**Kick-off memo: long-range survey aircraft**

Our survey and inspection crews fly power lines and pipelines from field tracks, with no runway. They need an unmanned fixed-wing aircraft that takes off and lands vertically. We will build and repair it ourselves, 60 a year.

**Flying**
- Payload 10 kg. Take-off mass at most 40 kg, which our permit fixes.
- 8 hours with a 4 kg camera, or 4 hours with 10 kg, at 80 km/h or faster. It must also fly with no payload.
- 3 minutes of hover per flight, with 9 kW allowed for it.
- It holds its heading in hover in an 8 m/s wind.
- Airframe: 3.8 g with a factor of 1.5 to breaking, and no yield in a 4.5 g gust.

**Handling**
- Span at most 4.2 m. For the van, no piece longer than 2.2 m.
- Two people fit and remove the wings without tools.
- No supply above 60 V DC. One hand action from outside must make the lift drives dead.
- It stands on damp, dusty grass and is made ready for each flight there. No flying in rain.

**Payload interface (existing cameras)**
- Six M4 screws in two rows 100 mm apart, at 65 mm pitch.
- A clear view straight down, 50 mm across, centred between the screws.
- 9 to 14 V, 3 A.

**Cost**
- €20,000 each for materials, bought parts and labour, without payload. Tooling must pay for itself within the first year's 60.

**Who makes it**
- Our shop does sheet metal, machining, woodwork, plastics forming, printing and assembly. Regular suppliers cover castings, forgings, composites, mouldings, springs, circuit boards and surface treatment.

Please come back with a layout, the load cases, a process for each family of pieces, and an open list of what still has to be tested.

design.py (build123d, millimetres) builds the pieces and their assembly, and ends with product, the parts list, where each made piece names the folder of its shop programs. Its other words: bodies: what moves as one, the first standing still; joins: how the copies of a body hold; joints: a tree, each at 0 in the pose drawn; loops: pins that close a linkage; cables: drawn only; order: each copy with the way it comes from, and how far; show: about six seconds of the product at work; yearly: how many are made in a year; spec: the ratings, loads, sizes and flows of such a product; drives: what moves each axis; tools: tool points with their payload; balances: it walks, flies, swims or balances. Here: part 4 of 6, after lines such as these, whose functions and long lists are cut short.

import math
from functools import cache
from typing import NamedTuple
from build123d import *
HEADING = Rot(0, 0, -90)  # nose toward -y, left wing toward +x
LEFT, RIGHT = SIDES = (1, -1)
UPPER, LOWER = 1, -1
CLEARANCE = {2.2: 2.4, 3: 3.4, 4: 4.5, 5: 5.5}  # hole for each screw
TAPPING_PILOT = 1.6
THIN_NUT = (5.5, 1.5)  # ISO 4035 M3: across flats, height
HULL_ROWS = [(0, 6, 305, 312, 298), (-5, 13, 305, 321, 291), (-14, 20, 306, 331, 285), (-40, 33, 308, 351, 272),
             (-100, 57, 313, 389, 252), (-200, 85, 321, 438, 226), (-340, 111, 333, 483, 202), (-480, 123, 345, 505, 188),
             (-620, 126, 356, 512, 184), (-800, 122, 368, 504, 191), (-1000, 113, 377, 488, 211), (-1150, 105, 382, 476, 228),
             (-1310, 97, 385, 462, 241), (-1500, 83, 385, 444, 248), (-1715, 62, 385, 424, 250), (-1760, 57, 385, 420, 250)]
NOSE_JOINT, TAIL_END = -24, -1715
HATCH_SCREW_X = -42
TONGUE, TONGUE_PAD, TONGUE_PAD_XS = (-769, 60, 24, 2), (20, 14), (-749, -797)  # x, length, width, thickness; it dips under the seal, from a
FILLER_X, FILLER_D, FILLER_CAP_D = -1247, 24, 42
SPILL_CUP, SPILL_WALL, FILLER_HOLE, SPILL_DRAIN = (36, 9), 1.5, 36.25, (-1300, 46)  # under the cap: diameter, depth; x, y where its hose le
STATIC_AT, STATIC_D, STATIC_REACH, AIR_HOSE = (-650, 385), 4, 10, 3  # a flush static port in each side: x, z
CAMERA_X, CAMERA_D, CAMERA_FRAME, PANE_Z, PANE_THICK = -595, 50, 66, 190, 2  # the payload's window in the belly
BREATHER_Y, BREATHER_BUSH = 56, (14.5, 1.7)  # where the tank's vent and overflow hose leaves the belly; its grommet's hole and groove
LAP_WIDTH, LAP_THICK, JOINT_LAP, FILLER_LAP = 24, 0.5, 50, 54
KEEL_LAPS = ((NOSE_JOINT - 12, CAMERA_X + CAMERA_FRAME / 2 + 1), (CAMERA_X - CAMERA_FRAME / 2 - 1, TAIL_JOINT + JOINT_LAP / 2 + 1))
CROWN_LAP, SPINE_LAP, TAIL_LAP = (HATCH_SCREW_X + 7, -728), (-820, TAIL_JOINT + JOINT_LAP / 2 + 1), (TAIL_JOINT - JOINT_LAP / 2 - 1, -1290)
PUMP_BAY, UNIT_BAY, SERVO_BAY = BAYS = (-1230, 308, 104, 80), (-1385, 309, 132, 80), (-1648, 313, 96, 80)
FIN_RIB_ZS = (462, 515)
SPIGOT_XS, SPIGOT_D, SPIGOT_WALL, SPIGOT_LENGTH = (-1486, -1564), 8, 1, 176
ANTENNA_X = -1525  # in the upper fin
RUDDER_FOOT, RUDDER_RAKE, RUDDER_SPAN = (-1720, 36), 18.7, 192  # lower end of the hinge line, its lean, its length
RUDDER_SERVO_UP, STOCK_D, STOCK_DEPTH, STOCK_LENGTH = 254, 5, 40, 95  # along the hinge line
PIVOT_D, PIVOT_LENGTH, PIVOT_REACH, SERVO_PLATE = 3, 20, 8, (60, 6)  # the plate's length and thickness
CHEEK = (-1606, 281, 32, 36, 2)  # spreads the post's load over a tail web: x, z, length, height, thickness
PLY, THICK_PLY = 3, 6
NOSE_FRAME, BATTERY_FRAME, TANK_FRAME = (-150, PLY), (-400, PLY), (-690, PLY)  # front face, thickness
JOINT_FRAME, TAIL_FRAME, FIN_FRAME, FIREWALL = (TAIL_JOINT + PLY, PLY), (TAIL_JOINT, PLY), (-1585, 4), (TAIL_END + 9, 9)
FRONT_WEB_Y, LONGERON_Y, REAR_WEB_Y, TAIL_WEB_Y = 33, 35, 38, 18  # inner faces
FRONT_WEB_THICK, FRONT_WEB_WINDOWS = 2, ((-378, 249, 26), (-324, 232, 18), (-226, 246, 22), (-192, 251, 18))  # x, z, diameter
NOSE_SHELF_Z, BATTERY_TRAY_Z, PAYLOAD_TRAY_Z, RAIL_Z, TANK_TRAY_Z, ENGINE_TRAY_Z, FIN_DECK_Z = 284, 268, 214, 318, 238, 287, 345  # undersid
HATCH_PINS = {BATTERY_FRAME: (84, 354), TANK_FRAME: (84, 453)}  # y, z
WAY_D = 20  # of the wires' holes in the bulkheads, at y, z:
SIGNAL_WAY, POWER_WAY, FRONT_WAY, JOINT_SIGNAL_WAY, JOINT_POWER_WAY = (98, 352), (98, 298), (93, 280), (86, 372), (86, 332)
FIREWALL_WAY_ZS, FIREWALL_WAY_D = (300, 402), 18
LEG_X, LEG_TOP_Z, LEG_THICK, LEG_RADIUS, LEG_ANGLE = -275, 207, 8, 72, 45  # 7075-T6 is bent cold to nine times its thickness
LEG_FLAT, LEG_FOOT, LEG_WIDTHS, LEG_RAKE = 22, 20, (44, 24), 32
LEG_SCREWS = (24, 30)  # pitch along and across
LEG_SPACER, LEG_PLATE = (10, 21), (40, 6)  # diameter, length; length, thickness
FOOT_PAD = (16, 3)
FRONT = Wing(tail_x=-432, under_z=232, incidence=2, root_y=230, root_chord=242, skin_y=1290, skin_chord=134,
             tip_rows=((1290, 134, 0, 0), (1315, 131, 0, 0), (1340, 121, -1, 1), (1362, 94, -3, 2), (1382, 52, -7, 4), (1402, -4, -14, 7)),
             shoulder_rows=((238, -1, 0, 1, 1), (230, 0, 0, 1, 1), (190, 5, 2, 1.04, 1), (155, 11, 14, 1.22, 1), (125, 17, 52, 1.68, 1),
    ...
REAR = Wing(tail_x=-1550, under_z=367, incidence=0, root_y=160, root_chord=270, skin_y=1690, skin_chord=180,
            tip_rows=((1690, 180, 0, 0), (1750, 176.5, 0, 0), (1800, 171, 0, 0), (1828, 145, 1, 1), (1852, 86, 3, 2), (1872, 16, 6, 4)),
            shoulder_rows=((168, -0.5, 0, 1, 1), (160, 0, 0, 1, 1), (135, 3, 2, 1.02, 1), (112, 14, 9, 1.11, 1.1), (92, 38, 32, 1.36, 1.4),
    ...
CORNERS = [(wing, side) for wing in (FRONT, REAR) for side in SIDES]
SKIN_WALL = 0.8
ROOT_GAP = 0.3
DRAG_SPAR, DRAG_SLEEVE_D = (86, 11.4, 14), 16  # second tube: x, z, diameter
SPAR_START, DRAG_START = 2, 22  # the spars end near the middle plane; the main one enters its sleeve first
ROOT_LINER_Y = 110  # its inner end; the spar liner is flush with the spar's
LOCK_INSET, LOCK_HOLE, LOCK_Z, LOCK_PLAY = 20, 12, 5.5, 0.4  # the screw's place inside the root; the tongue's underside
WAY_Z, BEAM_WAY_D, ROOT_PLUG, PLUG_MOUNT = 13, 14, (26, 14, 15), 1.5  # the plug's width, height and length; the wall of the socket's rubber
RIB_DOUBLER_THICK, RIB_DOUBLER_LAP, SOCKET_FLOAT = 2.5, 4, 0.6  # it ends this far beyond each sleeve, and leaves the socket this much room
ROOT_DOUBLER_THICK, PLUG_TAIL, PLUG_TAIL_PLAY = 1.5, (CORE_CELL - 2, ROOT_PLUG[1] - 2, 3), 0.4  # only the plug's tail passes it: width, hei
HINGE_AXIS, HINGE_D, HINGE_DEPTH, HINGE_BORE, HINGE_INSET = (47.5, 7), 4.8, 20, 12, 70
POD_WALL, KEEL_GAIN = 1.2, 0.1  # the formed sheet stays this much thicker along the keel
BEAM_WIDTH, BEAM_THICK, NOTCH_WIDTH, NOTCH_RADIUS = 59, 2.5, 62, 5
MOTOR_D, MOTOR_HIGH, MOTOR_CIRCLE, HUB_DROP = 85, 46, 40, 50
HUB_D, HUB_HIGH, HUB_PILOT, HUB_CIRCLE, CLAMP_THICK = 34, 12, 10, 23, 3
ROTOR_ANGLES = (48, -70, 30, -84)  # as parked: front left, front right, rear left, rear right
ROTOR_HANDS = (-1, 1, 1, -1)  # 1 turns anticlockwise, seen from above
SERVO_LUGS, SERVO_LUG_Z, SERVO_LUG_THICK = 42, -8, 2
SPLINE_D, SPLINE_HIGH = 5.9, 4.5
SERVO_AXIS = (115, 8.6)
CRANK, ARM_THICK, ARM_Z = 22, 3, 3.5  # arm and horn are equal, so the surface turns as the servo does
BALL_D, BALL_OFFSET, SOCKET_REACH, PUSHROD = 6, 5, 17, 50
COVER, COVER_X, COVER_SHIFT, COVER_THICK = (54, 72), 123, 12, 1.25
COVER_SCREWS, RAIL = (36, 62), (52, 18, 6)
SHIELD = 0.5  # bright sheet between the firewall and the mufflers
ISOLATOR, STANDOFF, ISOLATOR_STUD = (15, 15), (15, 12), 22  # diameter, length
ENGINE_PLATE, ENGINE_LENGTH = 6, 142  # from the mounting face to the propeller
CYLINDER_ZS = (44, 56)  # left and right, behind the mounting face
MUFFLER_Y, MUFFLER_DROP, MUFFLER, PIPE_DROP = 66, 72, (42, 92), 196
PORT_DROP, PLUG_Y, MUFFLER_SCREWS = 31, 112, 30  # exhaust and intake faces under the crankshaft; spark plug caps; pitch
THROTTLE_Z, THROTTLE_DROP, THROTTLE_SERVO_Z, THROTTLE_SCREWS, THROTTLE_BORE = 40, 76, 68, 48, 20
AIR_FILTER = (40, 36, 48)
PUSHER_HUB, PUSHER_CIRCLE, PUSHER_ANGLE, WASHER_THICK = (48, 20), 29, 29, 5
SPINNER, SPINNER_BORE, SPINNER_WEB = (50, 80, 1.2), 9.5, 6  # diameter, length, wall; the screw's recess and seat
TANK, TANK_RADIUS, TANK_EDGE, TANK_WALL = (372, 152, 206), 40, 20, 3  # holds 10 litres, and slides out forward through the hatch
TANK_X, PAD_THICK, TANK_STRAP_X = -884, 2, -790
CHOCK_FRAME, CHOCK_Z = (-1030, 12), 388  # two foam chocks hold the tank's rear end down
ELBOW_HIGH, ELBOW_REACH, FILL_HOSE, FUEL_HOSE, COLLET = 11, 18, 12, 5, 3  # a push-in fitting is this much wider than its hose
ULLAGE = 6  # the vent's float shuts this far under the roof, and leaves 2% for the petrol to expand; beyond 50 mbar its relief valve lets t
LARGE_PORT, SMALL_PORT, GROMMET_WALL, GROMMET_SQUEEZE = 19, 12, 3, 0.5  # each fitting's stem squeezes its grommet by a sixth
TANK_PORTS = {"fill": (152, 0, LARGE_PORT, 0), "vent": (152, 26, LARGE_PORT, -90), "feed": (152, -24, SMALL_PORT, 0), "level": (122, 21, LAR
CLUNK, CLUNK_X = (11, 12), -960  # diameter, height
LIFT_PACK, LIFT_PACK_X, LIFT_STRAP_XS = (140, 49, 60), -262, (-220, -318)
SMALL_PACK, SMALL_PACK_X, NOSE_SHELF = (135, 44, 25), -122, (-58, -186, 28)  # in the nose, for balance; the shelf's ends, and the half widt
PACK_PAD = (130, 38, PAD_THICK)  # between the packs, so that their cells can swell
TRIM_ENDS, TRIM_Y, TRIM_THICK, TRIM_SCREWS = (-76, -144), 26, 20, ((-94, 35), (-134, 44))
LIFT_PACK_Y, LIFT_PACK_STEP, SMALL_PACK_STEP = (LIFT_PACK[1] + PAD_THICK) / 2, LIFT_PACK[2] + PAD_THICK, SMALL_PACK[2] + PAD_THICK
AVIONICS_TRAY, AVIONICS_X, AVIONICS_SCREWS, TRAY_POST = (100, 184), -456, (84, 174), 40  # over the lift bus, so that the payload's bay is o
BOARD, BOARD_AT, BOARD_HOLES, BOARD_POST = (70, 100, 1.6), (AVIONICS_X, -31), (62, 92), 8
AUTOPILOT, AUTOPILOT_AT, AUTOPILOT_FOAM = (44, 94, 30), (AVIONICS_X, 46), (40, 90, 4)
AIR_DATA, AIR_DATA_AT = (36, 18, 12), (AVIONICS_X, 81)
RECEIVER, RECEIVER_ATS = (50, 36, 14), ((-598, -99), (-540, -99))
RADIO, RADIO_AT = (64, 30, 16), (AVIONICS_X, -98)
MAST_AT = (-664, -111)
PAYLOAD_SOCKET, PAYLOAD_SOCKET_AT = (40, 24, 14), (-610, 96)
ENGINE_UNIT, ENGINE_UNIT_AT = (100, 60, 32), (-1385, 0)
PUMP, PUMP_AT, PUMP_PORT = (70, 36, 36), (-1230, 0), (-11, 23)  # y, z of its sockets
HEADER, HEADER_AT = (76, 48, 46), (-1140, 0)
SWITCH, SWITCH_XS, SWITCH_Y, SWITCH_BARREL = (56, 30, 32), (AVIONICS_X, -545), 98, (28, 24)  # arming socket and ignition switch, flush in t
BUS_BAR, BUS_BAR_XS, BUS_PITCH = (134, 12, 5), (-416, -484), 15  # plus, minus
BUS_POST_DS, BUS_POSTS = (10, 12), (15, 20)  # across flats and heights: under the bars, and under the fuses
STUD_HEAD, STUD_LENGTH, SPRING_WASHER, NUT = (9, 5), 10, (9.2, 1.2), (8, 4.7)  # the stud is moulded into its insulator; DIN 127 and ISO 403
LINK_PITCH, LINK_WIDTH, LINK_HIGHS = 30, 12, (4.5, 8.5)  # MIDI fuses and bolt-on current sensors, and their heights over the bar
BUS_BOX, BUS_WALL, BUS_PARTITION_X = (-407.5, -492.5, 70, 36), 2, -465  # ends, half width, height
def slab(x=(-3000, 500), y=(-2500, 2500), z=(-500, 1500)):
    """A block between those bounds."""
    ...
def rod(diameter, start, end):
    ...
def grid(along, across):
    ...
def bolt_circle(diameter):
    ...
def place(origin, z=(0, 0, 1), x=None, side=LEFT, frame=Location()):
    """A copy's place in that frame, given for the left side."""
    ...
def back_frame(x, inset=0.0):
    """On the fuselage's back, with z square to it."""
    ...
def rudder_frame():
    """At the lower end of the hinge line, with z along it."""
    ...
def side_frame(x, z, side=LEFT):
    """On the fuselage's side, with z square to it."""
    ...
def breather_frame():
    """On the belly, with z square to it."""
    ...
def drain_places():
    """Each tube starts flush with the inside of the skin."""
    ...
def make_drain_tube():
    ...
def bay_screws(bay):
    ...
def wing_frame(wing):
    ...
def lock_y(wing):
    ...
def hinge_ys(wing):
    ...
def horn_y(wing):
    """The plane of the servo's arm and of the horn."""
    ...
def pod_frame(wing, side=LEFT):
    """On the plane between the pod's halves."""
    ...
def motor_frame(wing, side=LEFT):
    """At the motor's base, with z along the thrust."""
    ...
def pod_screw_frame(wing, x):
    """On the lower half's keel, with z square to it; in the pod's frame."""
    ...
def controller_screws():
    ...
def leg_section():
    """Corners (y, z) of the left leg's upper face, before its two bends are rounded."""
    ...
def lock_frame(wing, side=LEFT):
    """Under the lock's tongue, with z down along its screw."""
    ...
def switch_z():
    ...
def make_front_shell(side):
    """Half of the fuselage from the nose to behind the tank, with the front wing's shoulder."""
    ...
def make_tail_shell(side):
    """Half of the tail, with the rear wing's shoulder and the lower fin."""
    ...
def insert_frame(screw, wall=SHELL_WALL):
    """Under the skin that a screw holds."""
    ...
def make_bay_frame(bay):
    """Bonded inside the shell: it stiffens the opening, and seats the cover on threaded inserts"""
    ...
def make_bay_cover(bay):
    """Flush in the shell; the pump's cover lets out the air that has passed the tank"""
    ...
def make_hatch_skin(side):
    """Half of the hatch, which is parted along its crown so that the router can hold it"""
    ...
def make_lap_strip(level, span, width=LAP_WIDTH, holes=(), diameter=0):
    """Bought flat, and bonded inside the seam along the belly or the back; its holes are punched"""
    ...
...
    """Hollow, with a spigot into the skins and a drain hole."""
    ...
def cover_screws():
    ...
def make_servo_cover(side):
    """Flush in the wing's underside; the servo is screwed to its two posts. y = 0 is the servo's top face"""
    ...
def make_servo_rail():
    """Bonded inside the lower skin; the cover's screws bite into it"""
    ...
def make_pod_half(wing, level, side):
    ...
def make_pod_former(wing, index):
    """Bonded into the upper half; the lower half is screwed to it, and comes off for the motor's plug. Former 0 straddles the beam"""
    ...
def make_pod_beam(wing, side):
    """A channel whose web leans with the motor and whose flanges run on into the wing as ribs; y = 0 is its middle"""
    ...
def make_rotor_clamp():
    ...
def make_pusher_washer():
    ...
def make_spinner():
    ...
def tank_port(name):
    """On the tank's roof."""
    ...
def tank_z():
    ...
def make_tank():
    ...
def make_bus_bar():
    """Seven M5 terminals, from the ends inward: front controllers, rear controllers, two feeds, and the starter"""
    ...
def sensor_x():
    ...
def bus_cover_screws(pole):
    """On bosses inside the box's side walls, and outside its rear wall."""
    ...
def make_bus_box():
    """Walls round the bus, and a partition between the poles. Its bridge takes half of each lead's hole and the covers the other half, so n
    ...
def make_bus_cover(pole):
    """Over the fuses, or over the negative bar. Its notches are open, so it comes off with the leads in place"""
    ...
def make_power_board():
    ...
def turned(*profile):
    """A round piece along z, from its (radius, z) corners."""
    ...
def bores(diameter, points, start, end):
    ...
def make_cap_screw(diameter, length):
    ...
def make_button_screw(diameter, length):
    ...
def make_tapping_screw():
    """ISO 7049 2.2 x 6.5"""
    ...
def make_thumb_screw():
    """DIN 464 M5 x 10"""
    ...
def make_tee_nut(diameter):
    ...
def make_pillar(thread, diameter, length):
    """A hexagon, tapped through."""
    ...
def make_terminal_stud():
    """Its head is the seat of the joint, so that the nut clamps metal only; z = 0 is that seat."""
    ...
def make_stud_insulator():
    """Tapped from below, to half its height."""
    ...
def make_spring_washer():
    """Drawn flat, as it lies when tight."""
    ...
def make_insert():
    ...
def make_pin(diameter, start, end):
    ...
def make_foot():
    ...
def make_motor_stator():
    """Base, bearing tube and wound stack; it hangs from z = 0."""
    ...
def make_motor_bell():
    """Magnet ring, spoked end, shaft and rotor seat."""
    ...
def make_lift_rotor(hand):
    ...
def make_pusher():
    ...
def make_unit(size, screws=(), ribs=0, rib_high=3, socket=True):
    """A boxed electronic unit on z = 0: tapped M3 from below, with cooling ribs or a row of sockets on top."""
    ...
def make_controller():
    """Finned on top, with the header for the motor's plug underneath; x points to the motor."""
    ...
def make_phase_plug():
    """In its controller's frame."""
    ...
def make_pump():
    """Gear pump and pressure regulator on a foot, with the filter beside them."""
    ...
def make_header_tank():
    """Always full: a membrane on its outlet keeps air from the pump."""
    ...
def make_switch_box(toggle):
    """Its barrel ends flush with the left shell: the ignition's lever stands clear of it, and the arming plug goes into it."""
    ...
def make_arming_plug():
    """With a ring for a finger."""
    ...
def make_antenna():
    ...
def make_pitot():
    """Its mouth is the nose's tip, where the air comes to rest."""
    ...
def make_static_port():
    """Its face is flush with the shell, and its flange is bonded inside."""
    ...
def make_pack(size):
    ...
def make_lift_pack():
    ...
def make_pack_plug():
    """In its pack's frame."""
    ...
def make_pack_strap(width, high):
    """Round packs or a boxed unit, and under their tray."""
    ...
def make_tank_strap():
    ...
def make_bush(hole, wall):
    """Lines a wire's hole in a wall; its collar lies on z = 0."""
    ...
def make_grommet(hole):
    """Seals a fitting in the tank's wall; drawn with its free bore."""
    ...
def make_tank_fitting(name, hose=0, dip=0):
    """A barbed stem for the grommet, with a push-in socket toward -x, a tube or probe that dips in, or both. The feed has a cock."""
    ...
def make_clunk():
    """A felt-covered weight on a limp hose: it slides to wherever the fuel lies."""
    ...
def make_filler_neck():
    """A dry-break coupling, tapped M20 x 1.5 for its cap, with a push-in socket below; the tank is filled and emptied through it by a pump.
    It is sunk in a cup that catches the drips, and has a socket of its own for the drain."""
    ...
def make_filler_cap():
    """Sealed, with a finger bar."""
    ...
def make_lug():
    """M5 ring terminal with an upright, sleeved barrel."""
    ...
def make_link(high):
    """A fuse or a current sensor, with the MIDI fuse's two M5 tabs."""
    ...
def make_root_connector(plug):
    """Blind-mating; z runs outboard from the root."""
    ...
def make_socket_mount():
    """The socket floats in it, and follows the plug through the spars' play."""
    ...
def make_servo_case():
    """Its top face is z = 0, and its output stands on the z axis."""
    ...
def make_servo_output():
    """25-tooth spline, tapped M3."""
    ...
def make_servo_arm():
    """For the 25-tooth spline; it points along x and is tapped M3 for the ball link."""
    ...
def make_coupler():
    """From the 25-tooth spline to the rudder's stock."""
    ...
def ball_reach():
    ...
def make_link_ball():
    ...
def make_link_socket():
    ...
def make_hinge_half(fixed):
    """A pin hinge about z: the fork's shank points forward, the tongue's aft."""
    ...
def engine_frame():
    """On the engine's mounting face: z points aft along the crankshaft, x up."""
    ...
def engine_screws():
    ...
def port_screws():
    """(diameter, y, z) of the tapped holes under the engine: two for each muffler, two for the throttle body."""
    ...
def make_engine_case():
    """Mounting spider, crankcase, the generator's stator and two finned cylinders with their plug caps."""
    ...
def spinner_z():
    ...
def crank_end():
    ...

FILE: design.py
def make_crankshaft():
    """With the starter-generator's bell, the propeller's flange and a tapped end for the spinner."""
    end, pilot = crank_end(), (HUB_PILOT - 0.05) / 2
    with BuildPart() as crank:
        add(turned((0, 20.1), (7.5, 20.1), (7.5, 105.2), (12, 105.2), (12, 107), (35, 107), (35, 122), (22, 126), (22, ENGINE_LENGTH),
                   (pilot, ENGINE_LENGTH), (pilot, end - 0.5), (pilot - 0.5, end), (2.5, end), (2.5, end - 12), (0, end - 12)))
        add(bores(5, bolt_circle(PUSHER_CIRCLE), ENGINE_LENGTH, ENGINE_LENGTH - 12), mode=Mode.SUBTRACT)
    return crank.part


def make_muffler():
    """In the engine's axes, about its cylinder's middle."""
    diameter, length = MUFFLER
    pipe_z, screws = 14 - length / 2, [way * MUFFLER_SCREWS / 2 for way in (1, -1)]
    with BuildPart() as muffler:
        with Locations((-MUFFLER_DROP, 0, 0)):
            Cylinder(diameter / 2, length)
        fillet(muffler.edges().filter_by(GeomType.CIRCLE), 8)
        add([slab(x=(-PORT_DROP, -MUFFLER_DROP), y=(-10, 10), z=(-22, 22)), rod(16, (-MUFFLER_DROP, 0, pipe_z), (-PIPE_DROP, 0, pipe_z))])
        add([rod(14, (-PORT_DROP, 0, 0), (-MUFFLER_DROP, 0, 0)), rod(14, (-MUFFLER_DROP, 0, pipe_z), (-PIPE_DROP, 0, pipe_z))], mode=Mode.SUBTRACT)
        add(rod(diameter - 4, (-MUFFLER_DROP, 0, 5 - length / 2), (-MUFFLER_DROP, 0, length / 2 - 5)), mode=Mode.SUBTRACT)
        for z in screws:  # each stands in a tube that is welded through the chamber
            add(rod(13, (-PORT_DROP, 0, z), (-MUFFLER_DROP - diameter / 2 - 1, 0, z)))
            add(rod(CLEARANCE[5], (-PORT_DROP, 0, z), (-MUFFLER_DROP, 0, z)), mode=Mode.SUBTRACT)
            add(rod(10, (-PORT_DROP - 8, 0, z), (-PIPE_DROP, 0, z)), mode=Mode.SUBTRACT)
    return muffler.part


def throttle_servo_frame():
    """In the engine's frame."""
    return place((-THROTTLE_DROP, 0, THROTTLE_SERVO_Z), z=(0, 0, -1), x=(-1, 0, 0))


def make_throttle_body():
    """In the engine's frame: flange, bore, injector, air filter and the servo's bracket."""
    z, low = THROTTLE_Z, -THROTTLE_DROP - 34
    lug_z = THROTTLE_SERVO_Z - SERVO_LUG_Z - SERVO_LUG_THICK
    with BuildPart() as body:
        add([slab(x=(-PORT_DROP, -PORT_DROP - 4), y=(-30, 30), z=(z - 15, z + 15)), rod(THROTTLE_BORE + 8, (-PORT_DROP, 0, z), (low, 0, z))])
        add(rod(12, (-54, 0, z), (-54, 0, z - 26)))
        with BuildSketch(Plane((low, 0, z), x_dir=(0, 1, 0), z_dir=(-1, 0, 0))):
            RectangleRounded(*AIR_FILTER[1:], 5)
        extrude(amount=AIR_FILTER[0])
        for x in (-THROTTLE_DROP - x for x in servo_lug_xs()):
            add(slab(x=(x - 2.8, x + 2.8), y=(-5, 5), z=(z, lug_z)))
            add(rod(TAPPING_PILOT + 0.2, (x, 0, lug_z), (x, 0, lug_z - 8)), mode=Mode.SUBTRACT)
        add(rod(THROTTLE_BORE, (-PORT_DROP, 0, z), (low - AIR_FILTER[0], 0, z)), mode=Mode.SUBTRACT)
        add(bores(5.1, [(-THROTTLE_DROP, 0)], z - 20, z + 20), mode=Mode.SUBTRACT)
        add([rod(CLEARANCE[d], (0, y, z), (-PORT_DROP - 4, y, z)) for d, y, z in port_screws()[4:]], mode=Mode.SUBTRACT)
    return body.part


def make_butterfly():
    """In the throttle servo's frame; the spindle ends in a socket for the spline."""
    middle = THROTTLE_SERVO_Z - THROTTLE_Z
    with BuildPart() as butterfly:
        add(turned((SPLINE_D / 2, 0.5), (5, 0.5), (5, 9), (2.5, 11), (2.5, middle + 15), (0, middle + 15), (0, 5), (SPLINE_D / 2, 5)))
        add(rod(THROTTLE_BORE - 0.3, (-0.5, 0, middle), (0.5, 0, middle)))
    return butterfly.part


def make_isolator():
    """Rubber between two steel discs: a stud toward -z, a tapped hole toward +z."""
    r, high = ISOLATOR[0] / 2, ISOLATOR[1]
    return turned((0, -ISOLATOR_STUD), (2.5, -ISOLATOR_STUD), (2.5, 0), (r, 0), (r, 2), (r - 1, high / 2), (r, high - 2), (r, high), (2.5, high), (2.5, high - 7), (0, high - 7))


# ================================================================ places
UP, DOWN, AHEAD, AFT, PORT, STARBOARD = (0, 0, 1), (0, 0, -1), (1, 0, 0), (-1, 0, 0), (0, 1, 0), (0, -1, 0)


def copies(piece, places):
    return [HEADING * at * piece for at in places]


def on_level(z, points, way=UP, frame=Location()):
    return [place((x, y, z), z=way, frame=frame) for x, y in points]


def in_wing(wing, side, point, z=UP, x=None):
    return place(point, z=z, x=x, side=side, frame=wing_frame(wing))


def spanwise(wing, side, tube, y):
    """On a spar's axis, with z outboard."""
    return in_wing(wing, side, (tube[0], y, tube[1]), z=PORT)


def sleeve_place(wing, tube):
    return in_wing(wing, LEFT, (tube[0], wing.root_y, tube[1]), z=STARBOARD)


def doubler_place(wing):
    return spanwise(wing, LEFT, wing.spar, -wing.doubler[1] / 2)


def root_ribs(wing):
    return copies(make_root_rib(wing), [rib_place(wing, side, wing.root_y + ROOT_GAP, THICK_PLY) for side in SIDES])


def root_places():
    """Of each wing's plug and socket."""
    return [spanwise(wing, side, (wing.way_x, WAY_Z), wing.root_y) for wing, side in CORNERS]


def lock_places(z):
    return [in_wing(wing, side, (wing.lock_x, lock_y(wing), z), x=PORT) for wing, side in CORNERS]


def servo_frame(wing, side, x=AHEAD):
    return in_wing(wing, side, (SERVO_AXIS[0], wing.servo_y, SERVO_AXIS[1]), z=STARBOARD, x=x)


def servo_frames():
    return [*(servo_frame(*corner) for corner in CORNERS), rudder_servo_frame(), engine_frame() * throttle_servo_frame()]


def link_frames(wing, side):
    """The two balls of a pushrod, at the servo's arm and at the horn; each x points to the other."""
    ends = [Vector(x, horn_y(wing) - BALL_OFFSET, z) for x, z in ((SERVO_AXIS[0], SERVO_AXIS[1] - CRANK), horn_eye())]
    return [in_wing(wing, side, a, z=STARBOARD, x=b - a) for a, b in (ends, ends[::-1])]


def link_places():
    return [at for corner in CORNERS for at in link_frames(*corner)]


def pushrod_place(wing, side):
    arm, horn = link_frames(wing, side)
    return arm * place((((horn.position - arm.position).length - PUSHROD) / 2, 0, 0), z=AFT)


def hinge_places():
    return [in_wing(wing, side, (HINGE_AXIS[0], y, HINGE_AXIS[1]), z=PORT) for wing, side in CORNERS for y in hinge_ys(wing)]


def cover_frame(wing, side):
    return wing_frame(wing) * Pos(0, side * wing.servo_y, 0)


def rail_places():
    return [cover_frame(wing, side) * Location((COVER_X, side * COVER_SHIFT + way * COVER_SCREWS[1] / 2, SKIN_WALL + 0.1), (0, 0, 90 - 90 * way))
            for wing, side in CORNERS for way in (1, -1)]


def cover_screw_places():
    return [place((x, y, SKIN_WALL + 0.1 - COVER_THICK), z=DOWN, side=side, frame=cover_frame(wing, side)) for wing, side in CORNERS for x, y in cover_screws()]


def servo_screw_places():
    """The wings' servos are screwed from the output's side; those of rudder and throttle from behind, so that they lift off their splines."""
    lugs, seats = [(x, 0) for x in servo_lug_xs()], [(SERVO_LUG_Z + SERVO_LUG_THICK, UP)] * len(CORNERS) + [(SERVO_LUG_Z, DOWN)] * 2
    return [at for frame, (z, way) in zip(servo_frames(), seats) for at in on_level(z, lugs, way, frame)]


def bay_screw_places():
    return [at for bay in BAYS for at in bay_screws(bay)]


def pod_formers(wing, index):
    return copies(make_pod_former(wing, index), [pod_frame(wing, side) for side in SIDES])


def pod_screw_places():
    return [pod_frame(wing, side) * pod_screw_frame(wing, x) for wing, side in CORNERS for x in wing.former_xs]


def controller_frame(wing, side):
    """On the beam's web, with x toward the motor."""
    return motor_frame(wing, side) * Location((wing.controller_x - wing.motor[0], 0, BEAM_THICK), (0, 0, 0 if wing is FRONT else 180))


def rotor_frame(k):
    return motor_frame(*CORNERS[k]) * Rot(0, 0, ROTOR_ANGLES[k])


def lift_rotors(hand):
    return copies(make_lift_rotor(hand), [rotor_frame(k) * Pos(0, 0, -HUB_DROP - HUB_HIGH / 2) for k in range(4) if ROTOR_HANDS[k] == hand])


def crank_frame(z=0):
    return engine_frame() * Location((0, 0, z), (0, 0, 90 - PUSHER_ANGLE))


def muffler_places():
    return [engine_frame() * Pos(0, side * MUFFLER_Y, z) for side, z in zip(SIDES, CYLINDER_ZS)]


def port_screw_places(diameter, grip):
    return [engine_frame() * place((-PORT_DROP - grip, y, z), z=AFT) for d, y, z in port_screws() if d == diameter]


def port_place(name):
    return Pos(TANK_X, 0, tank_z()) * tank_port(name)


def grommets(hole):
    return copies(make_grommet(hole), [port_place(name) for name, (_, _, diameter, _) in TANK_PORTS.items() if diameter == hole])


def leg_points():
    return [(LEG_X + x, y) for x, y in grid(*LEG_SCREWS)]


def on_bus(x, z, ys, way=AHEAD):
    """That far over the top of the bars."""
    return [place((x, y, BUS_Z + z), x=way) for y in ys]


def link_row(*pitches):
    """The fuses or sensors that many terminals from the middle, on both sides."""
    return on_bus(sensor_x(), 0, [y for y in bus_terminal_ys() if abs(y) / BUS_PITCH in pitches])


def terminal_places(z):
    """On the positive and on the negative bar, that far over a fuse's tab or a terminal's tongue."""
    return [at for x in BUS_BAR_XS for at in on_bus(x, 1 + z, bus_terminal_ys())]


def stud_places(z):
    return on_bus(link_x(), z, bus_terminal_ys())


def bus_cover_places(z):
    return on_level(FLOOR_Z + BUS_BOX[3] + z, bus_cover_screws(0) + bus_cover_screws(1))


def way_places(frame, *ways):
    return [place((frame[0], y, z), z=AHEAD) for y, z, _ in cable_ways(*ways)]


def door_places(x, way):
    return [place((x, y, z), z=way) for y, z in door_screws()]


def tail_strap(size, at):
    return place((*at, ENGINE_TRAY_Z + PLY), z=AHEAD) * make_pack_strap(*size[1:])


def lift_pack_places():
    return [Pos(LIFT_PACK_X, side * LIFT_PACK_Y, PACK_Z + k * LIFT_PACK_STEP) for k in (0, 1) for side in SIDES]


def unit_screw_places():
    """Under the two shelves and the avionics tray."""
    return on_level(RAIL_Z, shelf_screws(LEFT) + shelf_screws(RIGHT), DOWN) + on_level(AVIONICS_Z - PLY, unit_screws(AIR_DATA, AIR_DATA_AT), DOWN)


def pack_pad_places():
    """On top of the two lower lift packs, on the inner side of the two left ones, and on the lower avionics pack."""
    return [*(Pos(LIFT_PACK_X, side * LIFT_PACK_Y, PACK_Z + LIFT_PACK[2]) for side in SIDES),
            *(place((LIFT_PACK_X, PAD_THICK / 2, PACK_Z + LIFT_PACK[2] / 2 + k * LIFT_PACK_STEP), z=STARBOARD) for k in (0, 1)),
            Pos(SMALL_PACK_X, 0, SMALL_PACK_Z + SMALL_PACK[2])]


def bush_places(wing, side):
    """On the pod beam's outboard, then its inboard flange."""
    return [in_wing(wing, side, (wing.way_x, wing.pod_y + way * BEAM_WIDTH / 2, WAY_Z), z=(0, way, 0)) for way in (1, -1)]

AVIONICS_Z = RAIL_Z + PLY + TRAY_POST + PLY
BOARD_Z = AVIONICS_Z + BOARD_POST
FLOOR_Z = PAYLOAD_TRAY_Z + THICK_PLY
BUS_Z = FLOOR_Z + BUS_POSTS[0] + BUS_BAR[2]
PACK_Z, SMALL_PACK_Z = BATTERY_TRAY_Z + PLY, NOSE_SHELF_Z + PLY
CLUNK_AT = (CLUNK_X, TANK_PORTS["feed"][1], tank_z() - TANK[2] / 2 + TANK_WALL + 0.05)
TANK_DIP = TANK[2] - 2 * TANK_WALL - 12
TANK_PAD = (100, 2 * tank_tray_width() - 10, PAD_THICK)

if __name__ == "__main__":
    assembly = Compound(children=[
        HEADING * make_front_shell(LEFT),  # Left front shell-1
        HEADING * make_front_shell(RIGHT),  # Right front shell-1
        HEADING * make_tail_shell(LEFT),  # Left tail shell-1
        HEADING * make_tail_shell(RIGHT),  # Right tail shell-1
        HEADING * make_hatch_skin(LEFT),  # Left hatch skin-1
        HEADING * make_hatch_skin(RIGHT),  # Right hatch skin-1
        HEADING * tongue_frame() * make_hatch_tongue(),  # Hatch tongue-1
        *copies(make_tongue_pad(), [tongue_frame(x, 1) for x in TONGUE_PAD_XS]),  # Tongue pad
        HEADING * frame_place(former_frame(BATTERY_FRAME)) * make_hatch_former(BATTERY_FRAME),  # Front hatch former-1
        HEADING * frame_place(former_frame(TANK_FRAME)) * make_hatch_former(TANK_FRAME),  # Rear hatch former-1
        *copies(make_hatch_pin(), [place((rear_face(frame), y, z), z=AFT) for frame in HATCH_PINS for y, z, _ in hatch_pins(frame, 0)]),  # Hatch pin
        HEADING * make_hatch_lip(LEFT),  # Left hatch lip-1
        HEADING * make_hatch_lip(RIGHT),  # Right hatch lip-1
        HEADING * make_hatch_seal(LEFT),  # Left hatch seal-1
        HEADING * make_hatch_seal(RIGHT),  # Right hatch seal-1
        HEADING * make_nose_seal(),  # Nose seal-1
        HEADING * make_lap_strip(UPPER, CROWN_LAP, LAP_WIDTH, [back_frame(HATCH_SCREW_X)], CLEARANCE[3]),  # Hatch strip-1
        HEADING * make_lap_strip(UPPER, SPINE_LAP),  # Spine strip-1
        HEADING * make_lap_strip(UPPER, TAIL_LAP, FILLER_LAP, [back_frame(FILLER_X)], FILLER_HOLE),  # Filler strip-1
        HEADING * make_lap_strip(LOWER, KEEL_LAPS[0], LAP_WIDTH, on_level(LEG_TOP_Z, leg_points()), LEG_SPACER[0] + 1),  # Front keel strip-1
        HEADING * make_lap_strip(LOWER, KEEL_LAPS[1]),  # Rear keel strip-1
        HEADING * make_joint_strip(),  # Joint strip-1
        HEADING * make_camera_frame(),  # Camera frame-1
        HEADING * Pos(CAMERA_X, 0, PANE_Z) * make_camera_pane(),  # Camera pane-1
        HEADING * back_frame(HATCH_SCREW_X) * make_button_screw(3, 8),  # Hatch screw with locking patch-1
        HEADING * make_nose_cap(),  # Nose cap-1
        HEADING * hatch_nut_frame() * make_insert(),  # Hatch insert-1
        HEADING * place((0, 0, HULL_ROWS[0][2]), z=AHEAD) * make_pitot(),  # Airspeed probe-1
        *copies(make_static_port(), [side_frame(*STATIC_AT, side) for side in SIDES]),  # Static port
        *copies(make_drain_tube(), drain_places()),  # Drain tube
        HEADING * breather_frame() * make_bush(*BREATHER_BUSH),  # Vent hose grommet-1
        HEADING * make_bay_frame(PUMP_BAY),  # Pump bay frame-1
        HEADING * make_bay_cover(PUMP_BAY),  # Pump bay cover-1
        HEADING * make_bay_frame(UNIT_BAY),  # Unit bay frame-1
        HEADING * make_bay_cover(UNIT_BAY),  # Unit bay cover-1
        HEADING * make_bay_frame(SERVO_BAY),  # Tail bay frame-1
        HEADING * make_bay_cover(SERVO_BAY),  # Tail bay cover-1
        *copies(make_insert(), map(insert_frame, bay_screw_places())),  # Bay insert
        *copies(make_button_screw(3, 6), bay_screw_places()),  # Bay screw with locking patch
        HEADING * make_fin_skin(LEFT),  # Left fin skin-1
        HEADING * make_fin_skin(RIGHT),  # Right fin skin-1
        HEADING * Pos(0, 0, FIN_RIB_ZS[0]) * make_fin_rib(0),  # Lower fin rib-1
        HEADING * Pos(0, 0, FIN_RIB_ZS[1]) * make_fin_rib(1),  # Upper fin rib-1
        *copies(make_fin_spigot(), [Pos(x, 0, FIN_DECK_Z) for x in SPIGOT_XS]),  # Fin spigot
        HEADING * make_fin_shoe(),  # Fin shoe-1
        HEADING * rudder_frame() * make_rudder(),  # Rudder-1
        HEADING * rudder_frame() * Pos(0, 0, RUDDER_SPAN - STOCK_DEPTH) * make_rudder_stock(),  # Rudder stock-1
        HEADING * rudder_servo_frame() * make_coupler(),  # Rudder coupler-1
        HEADING * rudder_frame() * Pos(0, 0, PIVOT_REACH - PIVOT_LENGTH) * make_pin(PIVOT_D, 0, PIVOT_LENGTH),  # Rudder pivot-1

        HEADING * frame_place(NOSE_FRAME) * make_nose_bulkhead(),  # Nose bulkhead-1
        HEADING * frame_place(BATTERY_FRAME) * make_battery_bulkhead(),  # Battery bulkhead-1
        HEADING * frame_place(TANK_FRAME) * make_tank_bulkhead(),  # Tank bulkhead-1
        HEADING * frame_place(JOINT_FRAME) * make_joint_bulkhead(),  # Joint bulkhead-1
        HEADING * frame_place(TAIL_FRAME) * make_tail_bulkhead(),  # Tail bulkhead-1
        HEADING * frame_place(FIN_FRAME) * make_fin_bulkhead(),  # Fin bulkhead-1
        HEADING * frame_place(FIREWALL) * make_firewall(),  # Firewall-1
        HEADING * frame_place((TAIL_END, SHIELD)) * make_heat_shield(),  # Heat shield-1
        *copies(make_bush(WAY_D, PLY), way_places(BATTERY_FRAME, FRONT_WAY) + way_places(TANK_FRAME, SIGNAL_WAY, POWER_WAY)),  # Bulkhead bush
        *copies(make_bush(WAY_D, 2 * PLY), way_places(JOINT_FRAME, JOINT_SIGNAL_WAY, JOINT_POWER_WAY)),  # Joint bush
        HEADING * frame_place(door_frame()) * make_tank_door(),  # Tank door-1
        HEADING * frame_place(gasket_frame()) * make_door_gasket(),  # Door gasket-1
        *copies(make_tee_nut(3), door_places(rear_face(TANK_FRAME), AFT)),  # Door nut
        *copies(make_button_screw(3, 8), door_places(door_frame()[0], AHEAD)),  # Door screw with locking patch
        HEADING * make_sill(LEFT),  # Left sill-1
        HEADING * make_sill(RIGHT),  # Right sill-1
        *copies(make_keelson(), [web_place(side, LONGERON_Y) for side in SIDES]),  # Keelson
        *copies(make_roof_longeron(), [web_place(side, LONGERON_Y) for side in SIDES]),  # Roof longeron
        *copies(make_front_web(), [web_place(side, FRONT_WEB_Y, FRONT_WEB_THICK) for side in SIDES]),  # Front web
        *copies(make_rear_web(), [web_place(side, REAR_WEB_Y) for side in SIDES]),  # Rear web
        *copies(make_tail_web(), [web_place(side, TAIL_WEB_Y) for side in SIDES]),  # Tail web
        HEADING * fin_post_frame() * make_fin_post(),  # Fin post-1
        *copies(make_cheek(), [web_place(side, TAIL_WEB_Y + PLY, CHEEK[4]) for side in SIDES]),  # Post cheek
        HEADING * servo_plate_frame() * make_servo_plate(),  # Servo plate-1
        *copies(make_button_screw(3, 8), [place((x, TAIL_WEB_Y + PLY, z), z=PORT) for x, z in plate_screws()]),  # Plate screw with locking patch
        HEADING * Pos(sum(SPIGOT_XS) / 2, 0, FIN_DECK_Z) * make_fin_deck(),  # Fin deck-1
        HEADING * Pos(0, 0, NOSE_SHELF_Z) * make_nose_shelf(),  # Nose shelf-1
        *copies(make_tee_nut(3), on_level(NOSE_SHELF_Z, trim_screws(), DOWN)),  # Trim nut
        *copies(make_trim_weight(), [Pos(0, 0, SMALL_PACK_Z), place((0, 0, SMALL_PACK_Z + TRIM_THICK), z=DOWN)]),  # Trim weight
        *copies(make_cap_screw(3, 25), on_level(SMALL_PACK_Z + TRIM_THICK, trim_screws())),  # Trim screw with locking patch
        HEADING * Pos(0, 0, BATTERY_TRAY_Z) * make_battery_tray(),  # Battery tray-1
        HEADING * Pos(0, 0, PAYLOAD_TRAY_Z) * make_payload_tray(),  # Payload tray-1
        *copies(make_tee_nut(4), on_level(PAYLOAD_TRAY_Z, payload_nuts(), DOWN)),  # Payload nut
        HEADING * Pos(0, 0, TANK_TRAY_Z) * make_tank_tray(),  # Tank tray-1
        HEADING * Pos(0, 0, ENGINE_TRAY_Z) * make_engine_tray(),  # Tail tray-1
        HEADING * Pos(0, 0, RAIL_Z) * make_side_rail(LEFT),  # Left shelf-1
        HEADING * Pos(0, 0, RAIL_Z) * make_side_rail(RIGHT),  # Right shelf-1
        HEADING * Pos(0, 0, AVIONICS_Z - PLY) * make_avionics_tray(),  # Avionics tray-1
        HEADING * sleeve_place(FRONT, FRONT.spar) * make_sleeve(FRONT, True),  # Front main sleeve-1
        HEADING * doubler_place(FRONT) * make_front_sleeve_doubler(),  # Front sleeve doubler-1
        HEADING * sleeve_place(FRONT, DRAG_SPAR) * make_sleeve(FRONT, False),  # Front drag sleeve-1
        HEADING * sleeve_place(REAR, REAR.spar) * make_sleeve(REAR, True),  # Rear main sleeve-1
        HEADING * doubler_place(REAR) * make_rear_sleeve_doubler(),  # Rear sleeve doubler-1
        HEADING * sleeve_place(REAR, DRAG_SPAR) * make_sleeve(REAR, False),  # Rear drag sleeve-1
        *copies(make_shoulder_rib(FRONT), [rib_place(FRONT, side, FRONT.root_y - THICK_PLY, THICK_PLY) for side in SIDES]),  # Front shoulder rib
        *copies(make_shoulder_rib(REAR), [rib_place(REAR, side, REAR.root_y - THICK_PLY, THICK_PLY) for side in SIDES]),  # Rear shoulder rib
        *copies(make_rib_doubler(), [rib_place(REAR, side, REAR.root_y - THICK_PLY - RIB_DOUBLER_THICK, RIB_DOUBLER_THICK) for side in SIDES]),  # Rib doubler
        *copies(make_socket_mount(), root_places()),  # Socket mount
        *copies(make_root_connector(False), root_places()),  # Wing socket
        *copies(make_lock_keeper(), lock_places(keeper_z())),  # Lock keeper
        *copies(make_thumb_screw(), [lock_frame(*corner) for corner in CORNERS]),  # Wing lock screw

        HEADING * Pos(LEG_X, 0, LEG_TOP_Z) * make_leg_bow(),  # Landing bow-1
        HEADING * Pos(LEG_X, 0, LEG_TOP_Z + LEG_SPACER[1]) * make_leg_plate(),  # Bow plate-1
        *copies(make_spacer(*LEG_SPACER), on_level(LEG_TOP_Z, leg_points())),  # Bow spacer
        *copies(make_cap_screw(5, 35), on_level(LEG_TOP_Z - LEG_THICK, leg_points(), DOWN)),  # Bow screw with thread lock
        *copies(make_foot(), [Pos(LEG_X + LEG_RAKE, side * (leg_section()[2][0] - LEG_FOOT / 2), FOOT_PAD[1]) for side in SIDES]),  # Foot pad

        HEADING * wing_frame(FRONT) * make_wing_skin(FRONT, UPPER, LEFT),  # Front left upper wing skin-1
        HEADING * wing_frame(FRONT) * make_wing_skin(FRONT, LOWER, LEFT),  # Front left lower wing skin-1
        HEADING * wing_frame(FRONT) * make_wing_skin(FRONT, UPPER, RIGHT),  # Front right upper wing skin-1
        HEADING * wing_frame(FRONT) * make_wing_skin(FRONT, LOWER, RIGHT),  # Front right lower wing skin-1
        HEADING * wing_frame(REAR) * make_wing_skin(REAR, UPPER, LEFT),  # Rear left upper wing skin-1
        HEADING * wing_frame(REAR) * make_wing_skin(REAR, LOWER, LEFT),  # Rear left lower wing skin-1
        HEADING * wing_frame(REAR) * make_wing_skin(REAR, UPPER, RIGHT),  # Rear right upper wing skin-1
        HEADING * wing_frame(REAR) * make_wing_skin(REAR, LOWER, RIGHT),  # Rear right lower wing skin-1
        HEADING * wing_frame(FRONT) * make_wing_core(FRONT, 0, LEFT),  # Front left inner core-1
        HEADING * wing_frame(FRONT) * make_wing_core(FRONT, 1, LEFT),  # Front left outer core-1
        HEADING * wing_frame(FRONT) * make_wing_core(FRONT, 0, RIGHT),  # Front right inner core-1
        HEADING * wing_frame(FRONT) * make_wing_core(FRONT, 1, RIGHT),  # Front right outer core-1
        HEADING * wing_frame(REAR) * make_wing_core(REAR, 0, LEFT),  # Rear left inner core-1
        HEADING * wing_frame(REAR) * make_wing_core(REAR, 1, LEFT),  # Rear left outer core-1
        HEADING * wing_frame(REAR) * make_wing_core(REAR, 0, RIGHT),  # Rear right inner core-1
        HEADING * wing_frame(REAR) * make_wing_core(REAR, 1, RIGHT),  # Rear right outer core-1
        *root_ribs(FRONT),  # Front rib A
        *root_ribs(REAR),  # Rear rib A
        *copies(make_root_rib_doubler(), [rib_place(REAR, side, REAR.root_y + ROOT_GAP + THICK_PLY, ROOT_DOUBLER_THICK) for side in SIDES]),  # Root rib doubler
        *copies(make_spar(FRONT, True), [spanwise(FRONT, side, FRONT.spar, SPAR_START) for side in SIDES]),  # Front main spar
        *copies(make_spar(REAR, True), [spanwise(REAR, side, REAR.spar, SPAR_START) for side in SIDES]),  # Rear main spar
        *copies(make_spar_liner(), [spanwise(REAR, side, REAR.spar, SPAR_START) for side in SIDES]),  # Rear spar liner
        *copies(make_root_liner(), [spanwise(REAR, side, REAR.spar, ROOT_LINER_Y) for side in SIDES]),  # Rear root liner
        *copies(make_spar(FRONT, False), [spanwise(FRONT, side, DRAG_SPAR, DRAG_START) for side in SIDES]),  # Front drag spar
        *copies(make_spar(REAR, False), [spanwise(REAR, side, DRAG_SPAR, DRAG_START) for side in SIDES]),  # Rear drag spar
        *copies(make_lock_tongue(), lock_places(LOCK_Z)),  # Lock tongue
        *copies(make_root_connector(True), root_places()),  # Wing plug
        HEADING * strip_place(FRONT, LEFT, hinge_spar_spans(FRONT)[0]) * make_hinge_spar(FRONT, 0, LEFT),  # Front left hinge spar-1
        HEADING * strip_place(FRONT, RIGHT, hinge_spar_spans(FRONT)[0]) * make_hinge_spar(FRONT, 0, RIGHT),  # Front right hinge spar-1
        HEADING * strip_place(REAR, LEFT, hinge_spar_spans(REAR)[1]) * make_hinge_spar(REAR, 1, LEFT),  # Rear left hinge spar-1
        HEADING * strip_place(REAR, RIGHT, hinge_spar_spans(REAR)[1]) * make_hinge_spar(REAR, 1, RIGHT),  # Rear right hinge spar-1
        *copies(make_hinge_spar(REAR, 0), [strip_place(REAR, side, hinge_spar_spans(REAR)[0]) for side in SIDES]),  # Rear closing spar
        *copies(make_trailing_edge(FRONT, 0), [strip_place(FRONT, side, trailing_edge_spans(FRONT)[0]) for side in SIDES]),  # Front trailing edge
        *copies(make_trailing_edge(REAR, 0), [strip_place(REAR, side, trailing_edge_spans(REAR)[0]) for side in SIDES]),  # Rear trailing edge
        *copies(make_trailing_edge(REAR, 1), [strip_place(REAR, side, trailing_edge_spans(REAR)[1]) for side in SIDES]),  # Short trailing edge
        HEADING * wing_frame(FRONT) * make_wing_tip(FRONT, LEFT),  # Front left wing tip-1
        HEADING * wing_frame(FRONT) * make_wing_tip(FRONT, RIGHT),  # Front right wing tip-1
        HEADING * wing_frame(REAR) * make_wing_tip(REAR, LEFT),  # Rear left wing tip-1
        HEADING * wing_frame(REAR) * make_wing_tip(REAR, RIGHT),  # Rear right wing tip-1

        HEADING * strip_place(FRONT, LEFT, surface_span(FRONT)) * make_control_surface(FRONT, LEFT),  # Left elevator-1
        HEADING * strip_place(FRONT, RIGHT, surface_span(FRONT)) * make_control_surface(FRONT, RIGHT),  # Right elevator-1
        HEADING * strip_place(REAR, LEFT, surface_span(REAR)) * make_control_surface(REAR, LEFT),  # Left aileron-1
        HEADING * strip_place(REAR, RIGHT, surface_span(REAR)) * make_control_surface(REAR, RIGHT),  # Right aileron-1
        *copies(make_horn(), [rib_place(wing, side, horn_y(wing) - ARM_THICK / 2, ARM_THICK) for wing, side in CORNERS]),  # Horn
        *copies(make_hinge_half(True), hinge_places()),  # Hinge fork
        *copies(make_hinge_half(False), hinge_places()),  # Hinge tongue
        *copies(make_servo_cover(LEFT), [cover_frame(wing, LEFT) for wing in (FRONT, REAR)]),  # Left servo cover
        *copies(make_servo_cover(RIGHT), [cover_frame(wing, RIGHT) for wing in (FRONT, REAR)]),  # Right servo cover
        *copies(make_servo_rail(), rail_places()),  # Cover batten
        *copies(make_tapping_screw(), cover_screw_places()),  # Cover screw
        *copies(make_servo_case(), servo_frames()),  # Servo case
        *copies(make_servo_output(), servo_frames()),  # Servo output
        *copies(make_tapping_screw(), servo_screw_places()),  # Servo screw
        *copies(make_servo_arm(), [servo_frame(wing, side, DOWN) for wing, side in CORNERS]),  # Servo arm
        *copies(make_button_screw(3, 6), [servo_frame(*corner) * Pos(0, 0, ARM_Z + ARM_THICK) for corner in CORNERS]),  # Arm screw with thread lock
        *copies(make_link_ball(), link_places()),  # Link ball
        *copies(make_link_socket(), link_places()),  # Link socket
        *copies(make_cap_screw(3, 10), [at * Pos(0, 0, ball_reach()) for at in link_places()]),  # Link screw with thread lock
        *copies(make_pin(3, -PUSHROD, 0), [pushrod_place(*corner) for corner in CORNERS]),  # Pushrod
        *copies(make_pillar(3, *THIN_NUT), [at * place((SOCKET_REACH, 0, 0), z=AHEAD) for at in link_places()]),  # Pushrod nut

        HEADING * pod_frame(FRONT, LEFT) * make_pod_half(FRONT, UPPER, LEFT),  # Front left upper pod-1
        HEADING * pod_frame(FRONT, LEFT) * make_pod_half(FRONT, LOWER, LEFT),  # Front left lower pod-1
        HEADING * pod_frame(FRONT, RIGHT) * make_pod_half(FRONT, UPPER, RIGHT),  # Front right upper pod-1
        HEADING * pod_frame(FRONT, RIGHT) * make_pod_half(FRONT, LOWER, RIGHT),  # Front right lower pod-1
        HEADING * pod_frame(REAR, LEFT) * make_pod_half(REAR, UPPER, LEFT),  # Rear left upper pod-1
        HEADING * pod_frame(REAR, LEFT) * make_pod_half(REAR, LOWER, LEFT),  # Rear left lower pod-1
        HEADING * pod_frame(REAR, RIGHT) * make_pod_half(REAR, UPPER, RIGHT),  # Rear right upper pod-1
        HEADING * pod_frame(REAR, RIGHT) * make_pod_half(REAR, LOWER, RIGHT),  # Rear right lower pod-1
        HEADING * Pos(0, FRONT.pod_y, 0) * make_pod_beam(FRONT, LEFT),  # Front left pod beam-1
        HEADING * Pos(0, -FRONT.pod_y, 0) * make_pod_beam(FRONT, RIGHT),  # Front right pod beam-1
        HEADING * Pos(0, REAR.pod_y, 0) * make_pod_beam(REAR, LEFT),  # Rear left pod beam-1
        HEADING * Pos(0, -REAR.pod_y, 0) * make_pod_beam(REAR, RIGHT),  # Rear right pod beam-1
        *pod_formers(FRONT, 0),  # Front pod former
        *pod_formers(FRONT, 1),  # Pod nose former
        *pod_formers(REAR, 0),  # Rear pod former
        *pod_formers(REAR, 1),  # Pod tail former
        *copies(make_insert(), [insert_frame(at, POD_WALL) for at in pod_screw_places()]),  # Pod insert
        *copies(make_button_screw(3, 6), [at * Pos(0, 0, KEEL_GAIN) for at in pod_screw_places()]),  # Pod screw with locking patch
        *copies(make_bush(BEAM_WAY_D, BEAM_THICK), [at for corner in CORNERS for at in bush_places(*corner)]),  # Wire bush
        *copies(make_controller(), [controller_frame(*corner) for corner in CORNERS]),  # Motor controller
        *copies(make_phase_plug(), [controller_frame(*corner) for corner in CORNERS]),  # Phase plug
        *copies(make_button_screw(3, 6), [at for c in CORNERS for at in on_level(-BEAM_THICK, controller_screws(), DOWN, controller_frame(*c))]),  # Controller screw with thread lock
        *copies(make_motor_stator(), [motor_frame(*corner) for corner in CORNERS]),  # Lift motor stator
        *copies(make_motor_bell(), [rotor_frame(k) for k in range(4)]),  # Lift motor bell
        *copies(make_cap_screw(4, 8), [at for c in CORNERS for at in on_level(BEAM_THICK, bolt_circle(MOTOR_CIRCLE), UP, motor_frame(*c))]),  # Motor screw with thread lock
        *lift_rotors(-1),  # Lift propeller CW
        *lift_rotors(1),  # Lift propeller CCW

        *copies(make_rotor_clamp(), [rotor_frame(k) * Pos(0, 0, -HUB_DROP - HUB_HIGH - CLAMP_THICK) for k in range(4)]),  # Hub plate
        *copies(make_cap_screw(3, 20), [at for k in range(4) for at in on_level(-HUB_DROP - HUB_HIGH - CLAMP_THICK, bolt_circle(HUB_CIRCLE), DOWN, rotor_frame(k))]),  # Hub screw with thread lock

        *copies(make_tee_nut(5), on_level(-STANDOFF[1] - ISOLATOR[1] - SHIELD - FIREWALL[1], engine_screws(), DOWN, engine_frame())),  # Firewall nut
        *copies(make_bush(FIREWALL_WAY_D, SHIELD + FIREWALL[1]), [place((TAIL_END - SHIELD, 0, z), z=AFT) for z in FIREWALL_WAY_ZS]),  # Firewall bush
        *copies(make_spacer(*STANDOFF), on_level(-STANDOFF[1] - ISOLATOR[1], engine_screws(), UP, engine_frame())),  # Engine standoff
        *copies(make_isolator(), on_level(-ISOLATOR[1], engine_screws(), UP, engine_frame())),  # Engine isolator
        HEADING * engine_frame() * make_engine_case(),  # Engine case-1
        HEADING * crank_frame() * make_crankshaft(),  # Engine crankshaft-1
        *copies(make_cap_screw(5, 12), on_level(ENGINE_PLATE, engine_screws(), UP, engine_frame())),  # Engine screw with thread lock
        *copies(make_muffler(), muffler_places()),  # Muffler
        *copies(make_cap_screw(5, 16), port_screw_places(5, 8)),  # Muffler screw with thread lock
        HEADING * engine_frame() * make_throttle_body(),  # Throttle body-1
        HEADING * engine_frame() * throttle_servo_frame() * make_butterfly(),  # Throttle butterfly-1
        *copies(make_cap_screw(4, 12), port_screw_places(4, 4)),  # Throttle screw with thread lock
        HEADING * crank_frame(ENGINE_LENGTH + PUSHER_HUB[1] / 2) * Rot(180, 0, 0) * make_pusher(),  # Pusher propeller-1
        HEADING * crank_frame(ENGINE_LENGTH + PUSHER_HUB[1]) * make_pusher_washer(),  # Pusher washer-1
        *copies(make_cap_screw(5, 35), on_level(spinner_z(), bolt_circle(PUSHER_CIRCLE), UP, crank_frame())),  # Pusher screw with thread lock
        HEADING * crank_frame(spinner_z()) * make_spinner(),  # Spinner-1
        HEADING * crank_frame(crank_end() + 0.5 + SPINNER_WEB) * make_cap_screw(5, 16),  # Spinner screw with thread lock-1

        HEADING * Pos(TANK_X, 0, tank_z()) * make_tank(),  # Fuel tank-1
        *copies(make_pad(*TANK_PAD), [Pos(TANK_X + way * 110, 0, TANK_TRAY_Z + PLY) for way in (1, -1)]),  # Tank pad
        *copies(make_tank_chock(), [frame_place(CHOCK_FRAME), frame_place((CHOCK_FRAME[0], 0)) * Rot(0, 180, 0)]),  # Tank chock
        HEADING * place((TANK_STRAP_X, 0, TANK_TRAY_Z + PLY), z=AHEAD) * make_tank_strap(),  # Tank strap-1
        *grommets(LARGE_PORT),  # Large tank grommet
        *grommets(SMALL_PORT),  # Small tank grommet
        HEADING * port_place("fill") * make_tank_fitting("fill", FILL_HOSE, TANK_DIP),  # Fill fitting-1
        HEADING * port_place("vent") * make_tank_fitting("vent", FILL_HOSE, ULLAGE),  # Vent elbow-1
        HEADING * port_place("feed") * make_tank_fitting("feed", FUEL_HOSE),  # Fuel cock-1
        HEADING * Pos(CLUNK_AT) * make_clunk(),  # Fuel pickup-1
        HEADING * port_place("level") * make_tank_fitting("level", 0, TANK_DIP),  # Fuel level sensor-1
        HEADING * back_frame(FILLER_X) * make_filler_neck(),  # Filler neck-1
        HEADING * back_frame(FILLER_X) * Pos(0, 0, 3) * make_filler_cap(),  # Filler cap-1
        HEADING * Pos(*HEADER_AT, ENGINE_TRAY_Z + PLY) * make_header_tank(),  # Header tank-1
        HEADING * Pos(*PUMP_AT, ENGINE_TRAY_Z + PLY) * make_pump(),  # Fuel pump-1
        HEADING * Pos(*ENGINE_UNIT_AT, ENGINE_TRAY_Z + PLY) * make_unit(ENGINE_UNIT, ribs=9),  # Engine control unit-1
        HEADING * tail_strap(HEADER, HEADER_AT),  # Header strap-1
        HEADING * tail_strap(PUMP, PUMP_AT),  # Pump strap-1
        HEADING * tail_strap(ENGINE_UNIT, ENGINE_UNIT_AT),  # Unit strap-1

        *copies(make_lift_pack(), lift_pack_places()),  # Lift battery
        *copies(make_pack_plug(), lift_pack_places()),  # Battery plug
        *copies(make_pack_strap(2 * LIFT_PACK_Y + LIFT_PACK[1], LIFT_PACK_STEP + LIFT_PACK[2]), [place((x, 0, PACK_Z), z=AHEAD) for x in LIFT_STRAP_XS]),  # Lift battery strap
        *copies(make_pack(SMALL_PACK), [Pos(SMALL_PACK_X, 0, SMALL_PACK_Z + k * SMALL_PACK_STEP) for k in (0, 1)]),  # Avionics battery
        *copies(make_pad(*PACK_PAD), pack_pad_places()),  # Battery pad
        HEADING * place((SMALL_PACK_X, 0, SMALL_PACK_Z), z=AHEAD) * make_pack_strap(SMALL_PACK[1], SMALL_PACK_STEP + SMALL_PACK[2]),  # Avionics battery strap-1
        *copies(make_pillar(5, BUS_POST_DS[0], BUS_POSTS[0]), on_level(FLOOR_Z, bus_posts()[0])),  # Bus insulator
        *copies(make_stud_insulator(), on_level(FLOOR_Z, bus_posts()[1])),  # Fuse insulator
        *copies(make_terminal_stud(), stud_places(0)),  # Terminal stud
        *copies(make_bus_bar(), [place((x, 0, BUS_Z - BUS_BAR[2]), x=PORT) for x in BUS_BAR_XS]),  # Bus bar
        *copies(make_button_screw(5, 12), on_level(PAYLOAD_TRAY_Z, sum(bus_posts(), []), DOWN) + on_level(BUS_Z, bus_posts()[0])),  # Insulator screw with thread lock
        *copies(make_link(LINK_HIGHS[0]), link_row(2, 3)),  # Lift fuse
        *copies(make_link(LINK_HIGHS[0]), link_row(0)),  # Starter fuse
        *copies(make_link(LINK_HIGHS[1]), link_row(1)),  # Current sensor
        *copies(make_lug(), on_bus(link_x(), 1, bus_terminal_ys(), AFT) + on_bus(BUS_BAR_XS[1], 0, bus_terminal_ys())),  # Ring terminal
        *copies(make_spring_washer(), terminal_places(0) + stud_places(2)),  # Terminal spring washer
        *copies(make_button_screw(5, 8), terminal_places(SPRING_WASHER[1])),  # Terminal screw with thread lock
        *copies(make_pillar(5, *NUT), stud_places(2 + SPRING_WASHER[1])),  # Terminal nut
        HEADING * Pos(0, 0, FLOOR_Z) * make_bus_box(),  # Bus box-1
        *copies(make_insert(), bus_cover_places(0)),  # Bus box insert
        HEADING * Pos(0, 0, FLOOR_Z + BUS_BOX[3]) * make_bus_cover(0),  # Bus cover-1
        HEADING * Pos(0, 0, FLOOR_Z + BUS_BOX[3]) * make_bus_cover(1),  # Rear bus cover-1
        *copies(make_button_screw(3, 6), bus_cover_places(BUS_WALL)),  # Bus cover screw with locking patch
        HEADING * Pos(SWITCH_XS[0], SWITCH_Y, RAIL_Z + PLY) * make_switch_box(False),  # Arming socket-1
        HEADING * place((SWITCH_XS[0], SWITCH_Y + SWITCH_BARREL[1], switch_z()), z=PORT) * make_arming_plug(),  # Arming plug-1
        HEADING * Pos(SWITCH_XS[1], SWITCH_Y, RAIL_Z + PLY) * make_switch_box(True),  # Ignition switch-1
        HEADING * Pos(*PAYLOAD_SOCKET_AT, RAIL_Z + PLY) * make_unit(PAYLOAD_SOCKET, unit_screws(PAYLOAD_SOCKET)),  # Payload socket-1
        HEADING * Pos(*RADIO_AT, RAIL_Z + PLY) * make_unit(RADIO, unit_screws(RADIO)),  # Radio-1
        *copies(make_antenna(), [Pos(ANTENNA_X, 0, FIN_RIB_ZS[0] + PLY), Pos(*MAST_AT, RAIL_Z + PLY)]),  # Satellite antenna
        *copies(make_unit(RECEIVER, unit_screws(RECEIVER)), on_level(RAIL_Z + PLY, RECEIVER_ATS)),  # Satellite receiver
        HEADING * Pos(*AIR_DATA_AT, AVIONICS_Z) * make_unit(AIR_DATA, unit_screws(AIR_DATA)),  # Air data sensor-1
        *copies(make_button_screw(3, 8), unit_screw_places()),  # Unit screw with thread lock
        HEADING * place((*AUTOPILOT_AT, AVIONICS_Z), x=PORT) * make_pad(*AUTOPILOT_FOAM),  # Autopilot pad-1
        HEADING * place((*AUTOPILOT_AT, AVIONICS_Z + AUTOPILOT_FOAM[2]), x=PORT) * make_unit(AUTOPILOT),  # Autopilot-1
        HEADING * Pos(*BOARD_AT, BOARD_Z) * make_power_board(),  # Power board-1
        *copies(make_pillar(3, 5.5, BOARD_POST), on_level(AVIONICS_Z, board_screws())),  # Board pillar
        *copies(make_button_screw(3, 6), on_level(AVIONICS_Z - PLY, board_screws(), DOWN) + on_level(BOARD_Z + BOARD[2], board_screws())),  # Board screw with thread lock
        *copies(make_pillar(3, 5.5, TRAY_POST), on_level(RAIL_Z + PLY, avionics_screws())),  # Tray pillar
        *copies(make_button_screw(3, 8), on_level(RAIL_Z, avionics_screws(), DOWN) + on_level(AVIONICS_Z, avionics_screws())),  # Tray screw with thread lock
    ])


# ================================================================ the product
PAINT = "#d4d7d9 paint"
ENDS = ["Front", "Front", "Rear", "Rear"]
WHERE = ["Front left", "Front right", "Rear left", "Rear right"]
SURFACES = ["Left elevator", "Right elevator", "Left aileron", "Right aileron"]
PROPELLERS = ["Lift propeller CW-1", "Lift propeller CCW-1", "Lift propeller CCW-2", "Lift propeller CW-2"]
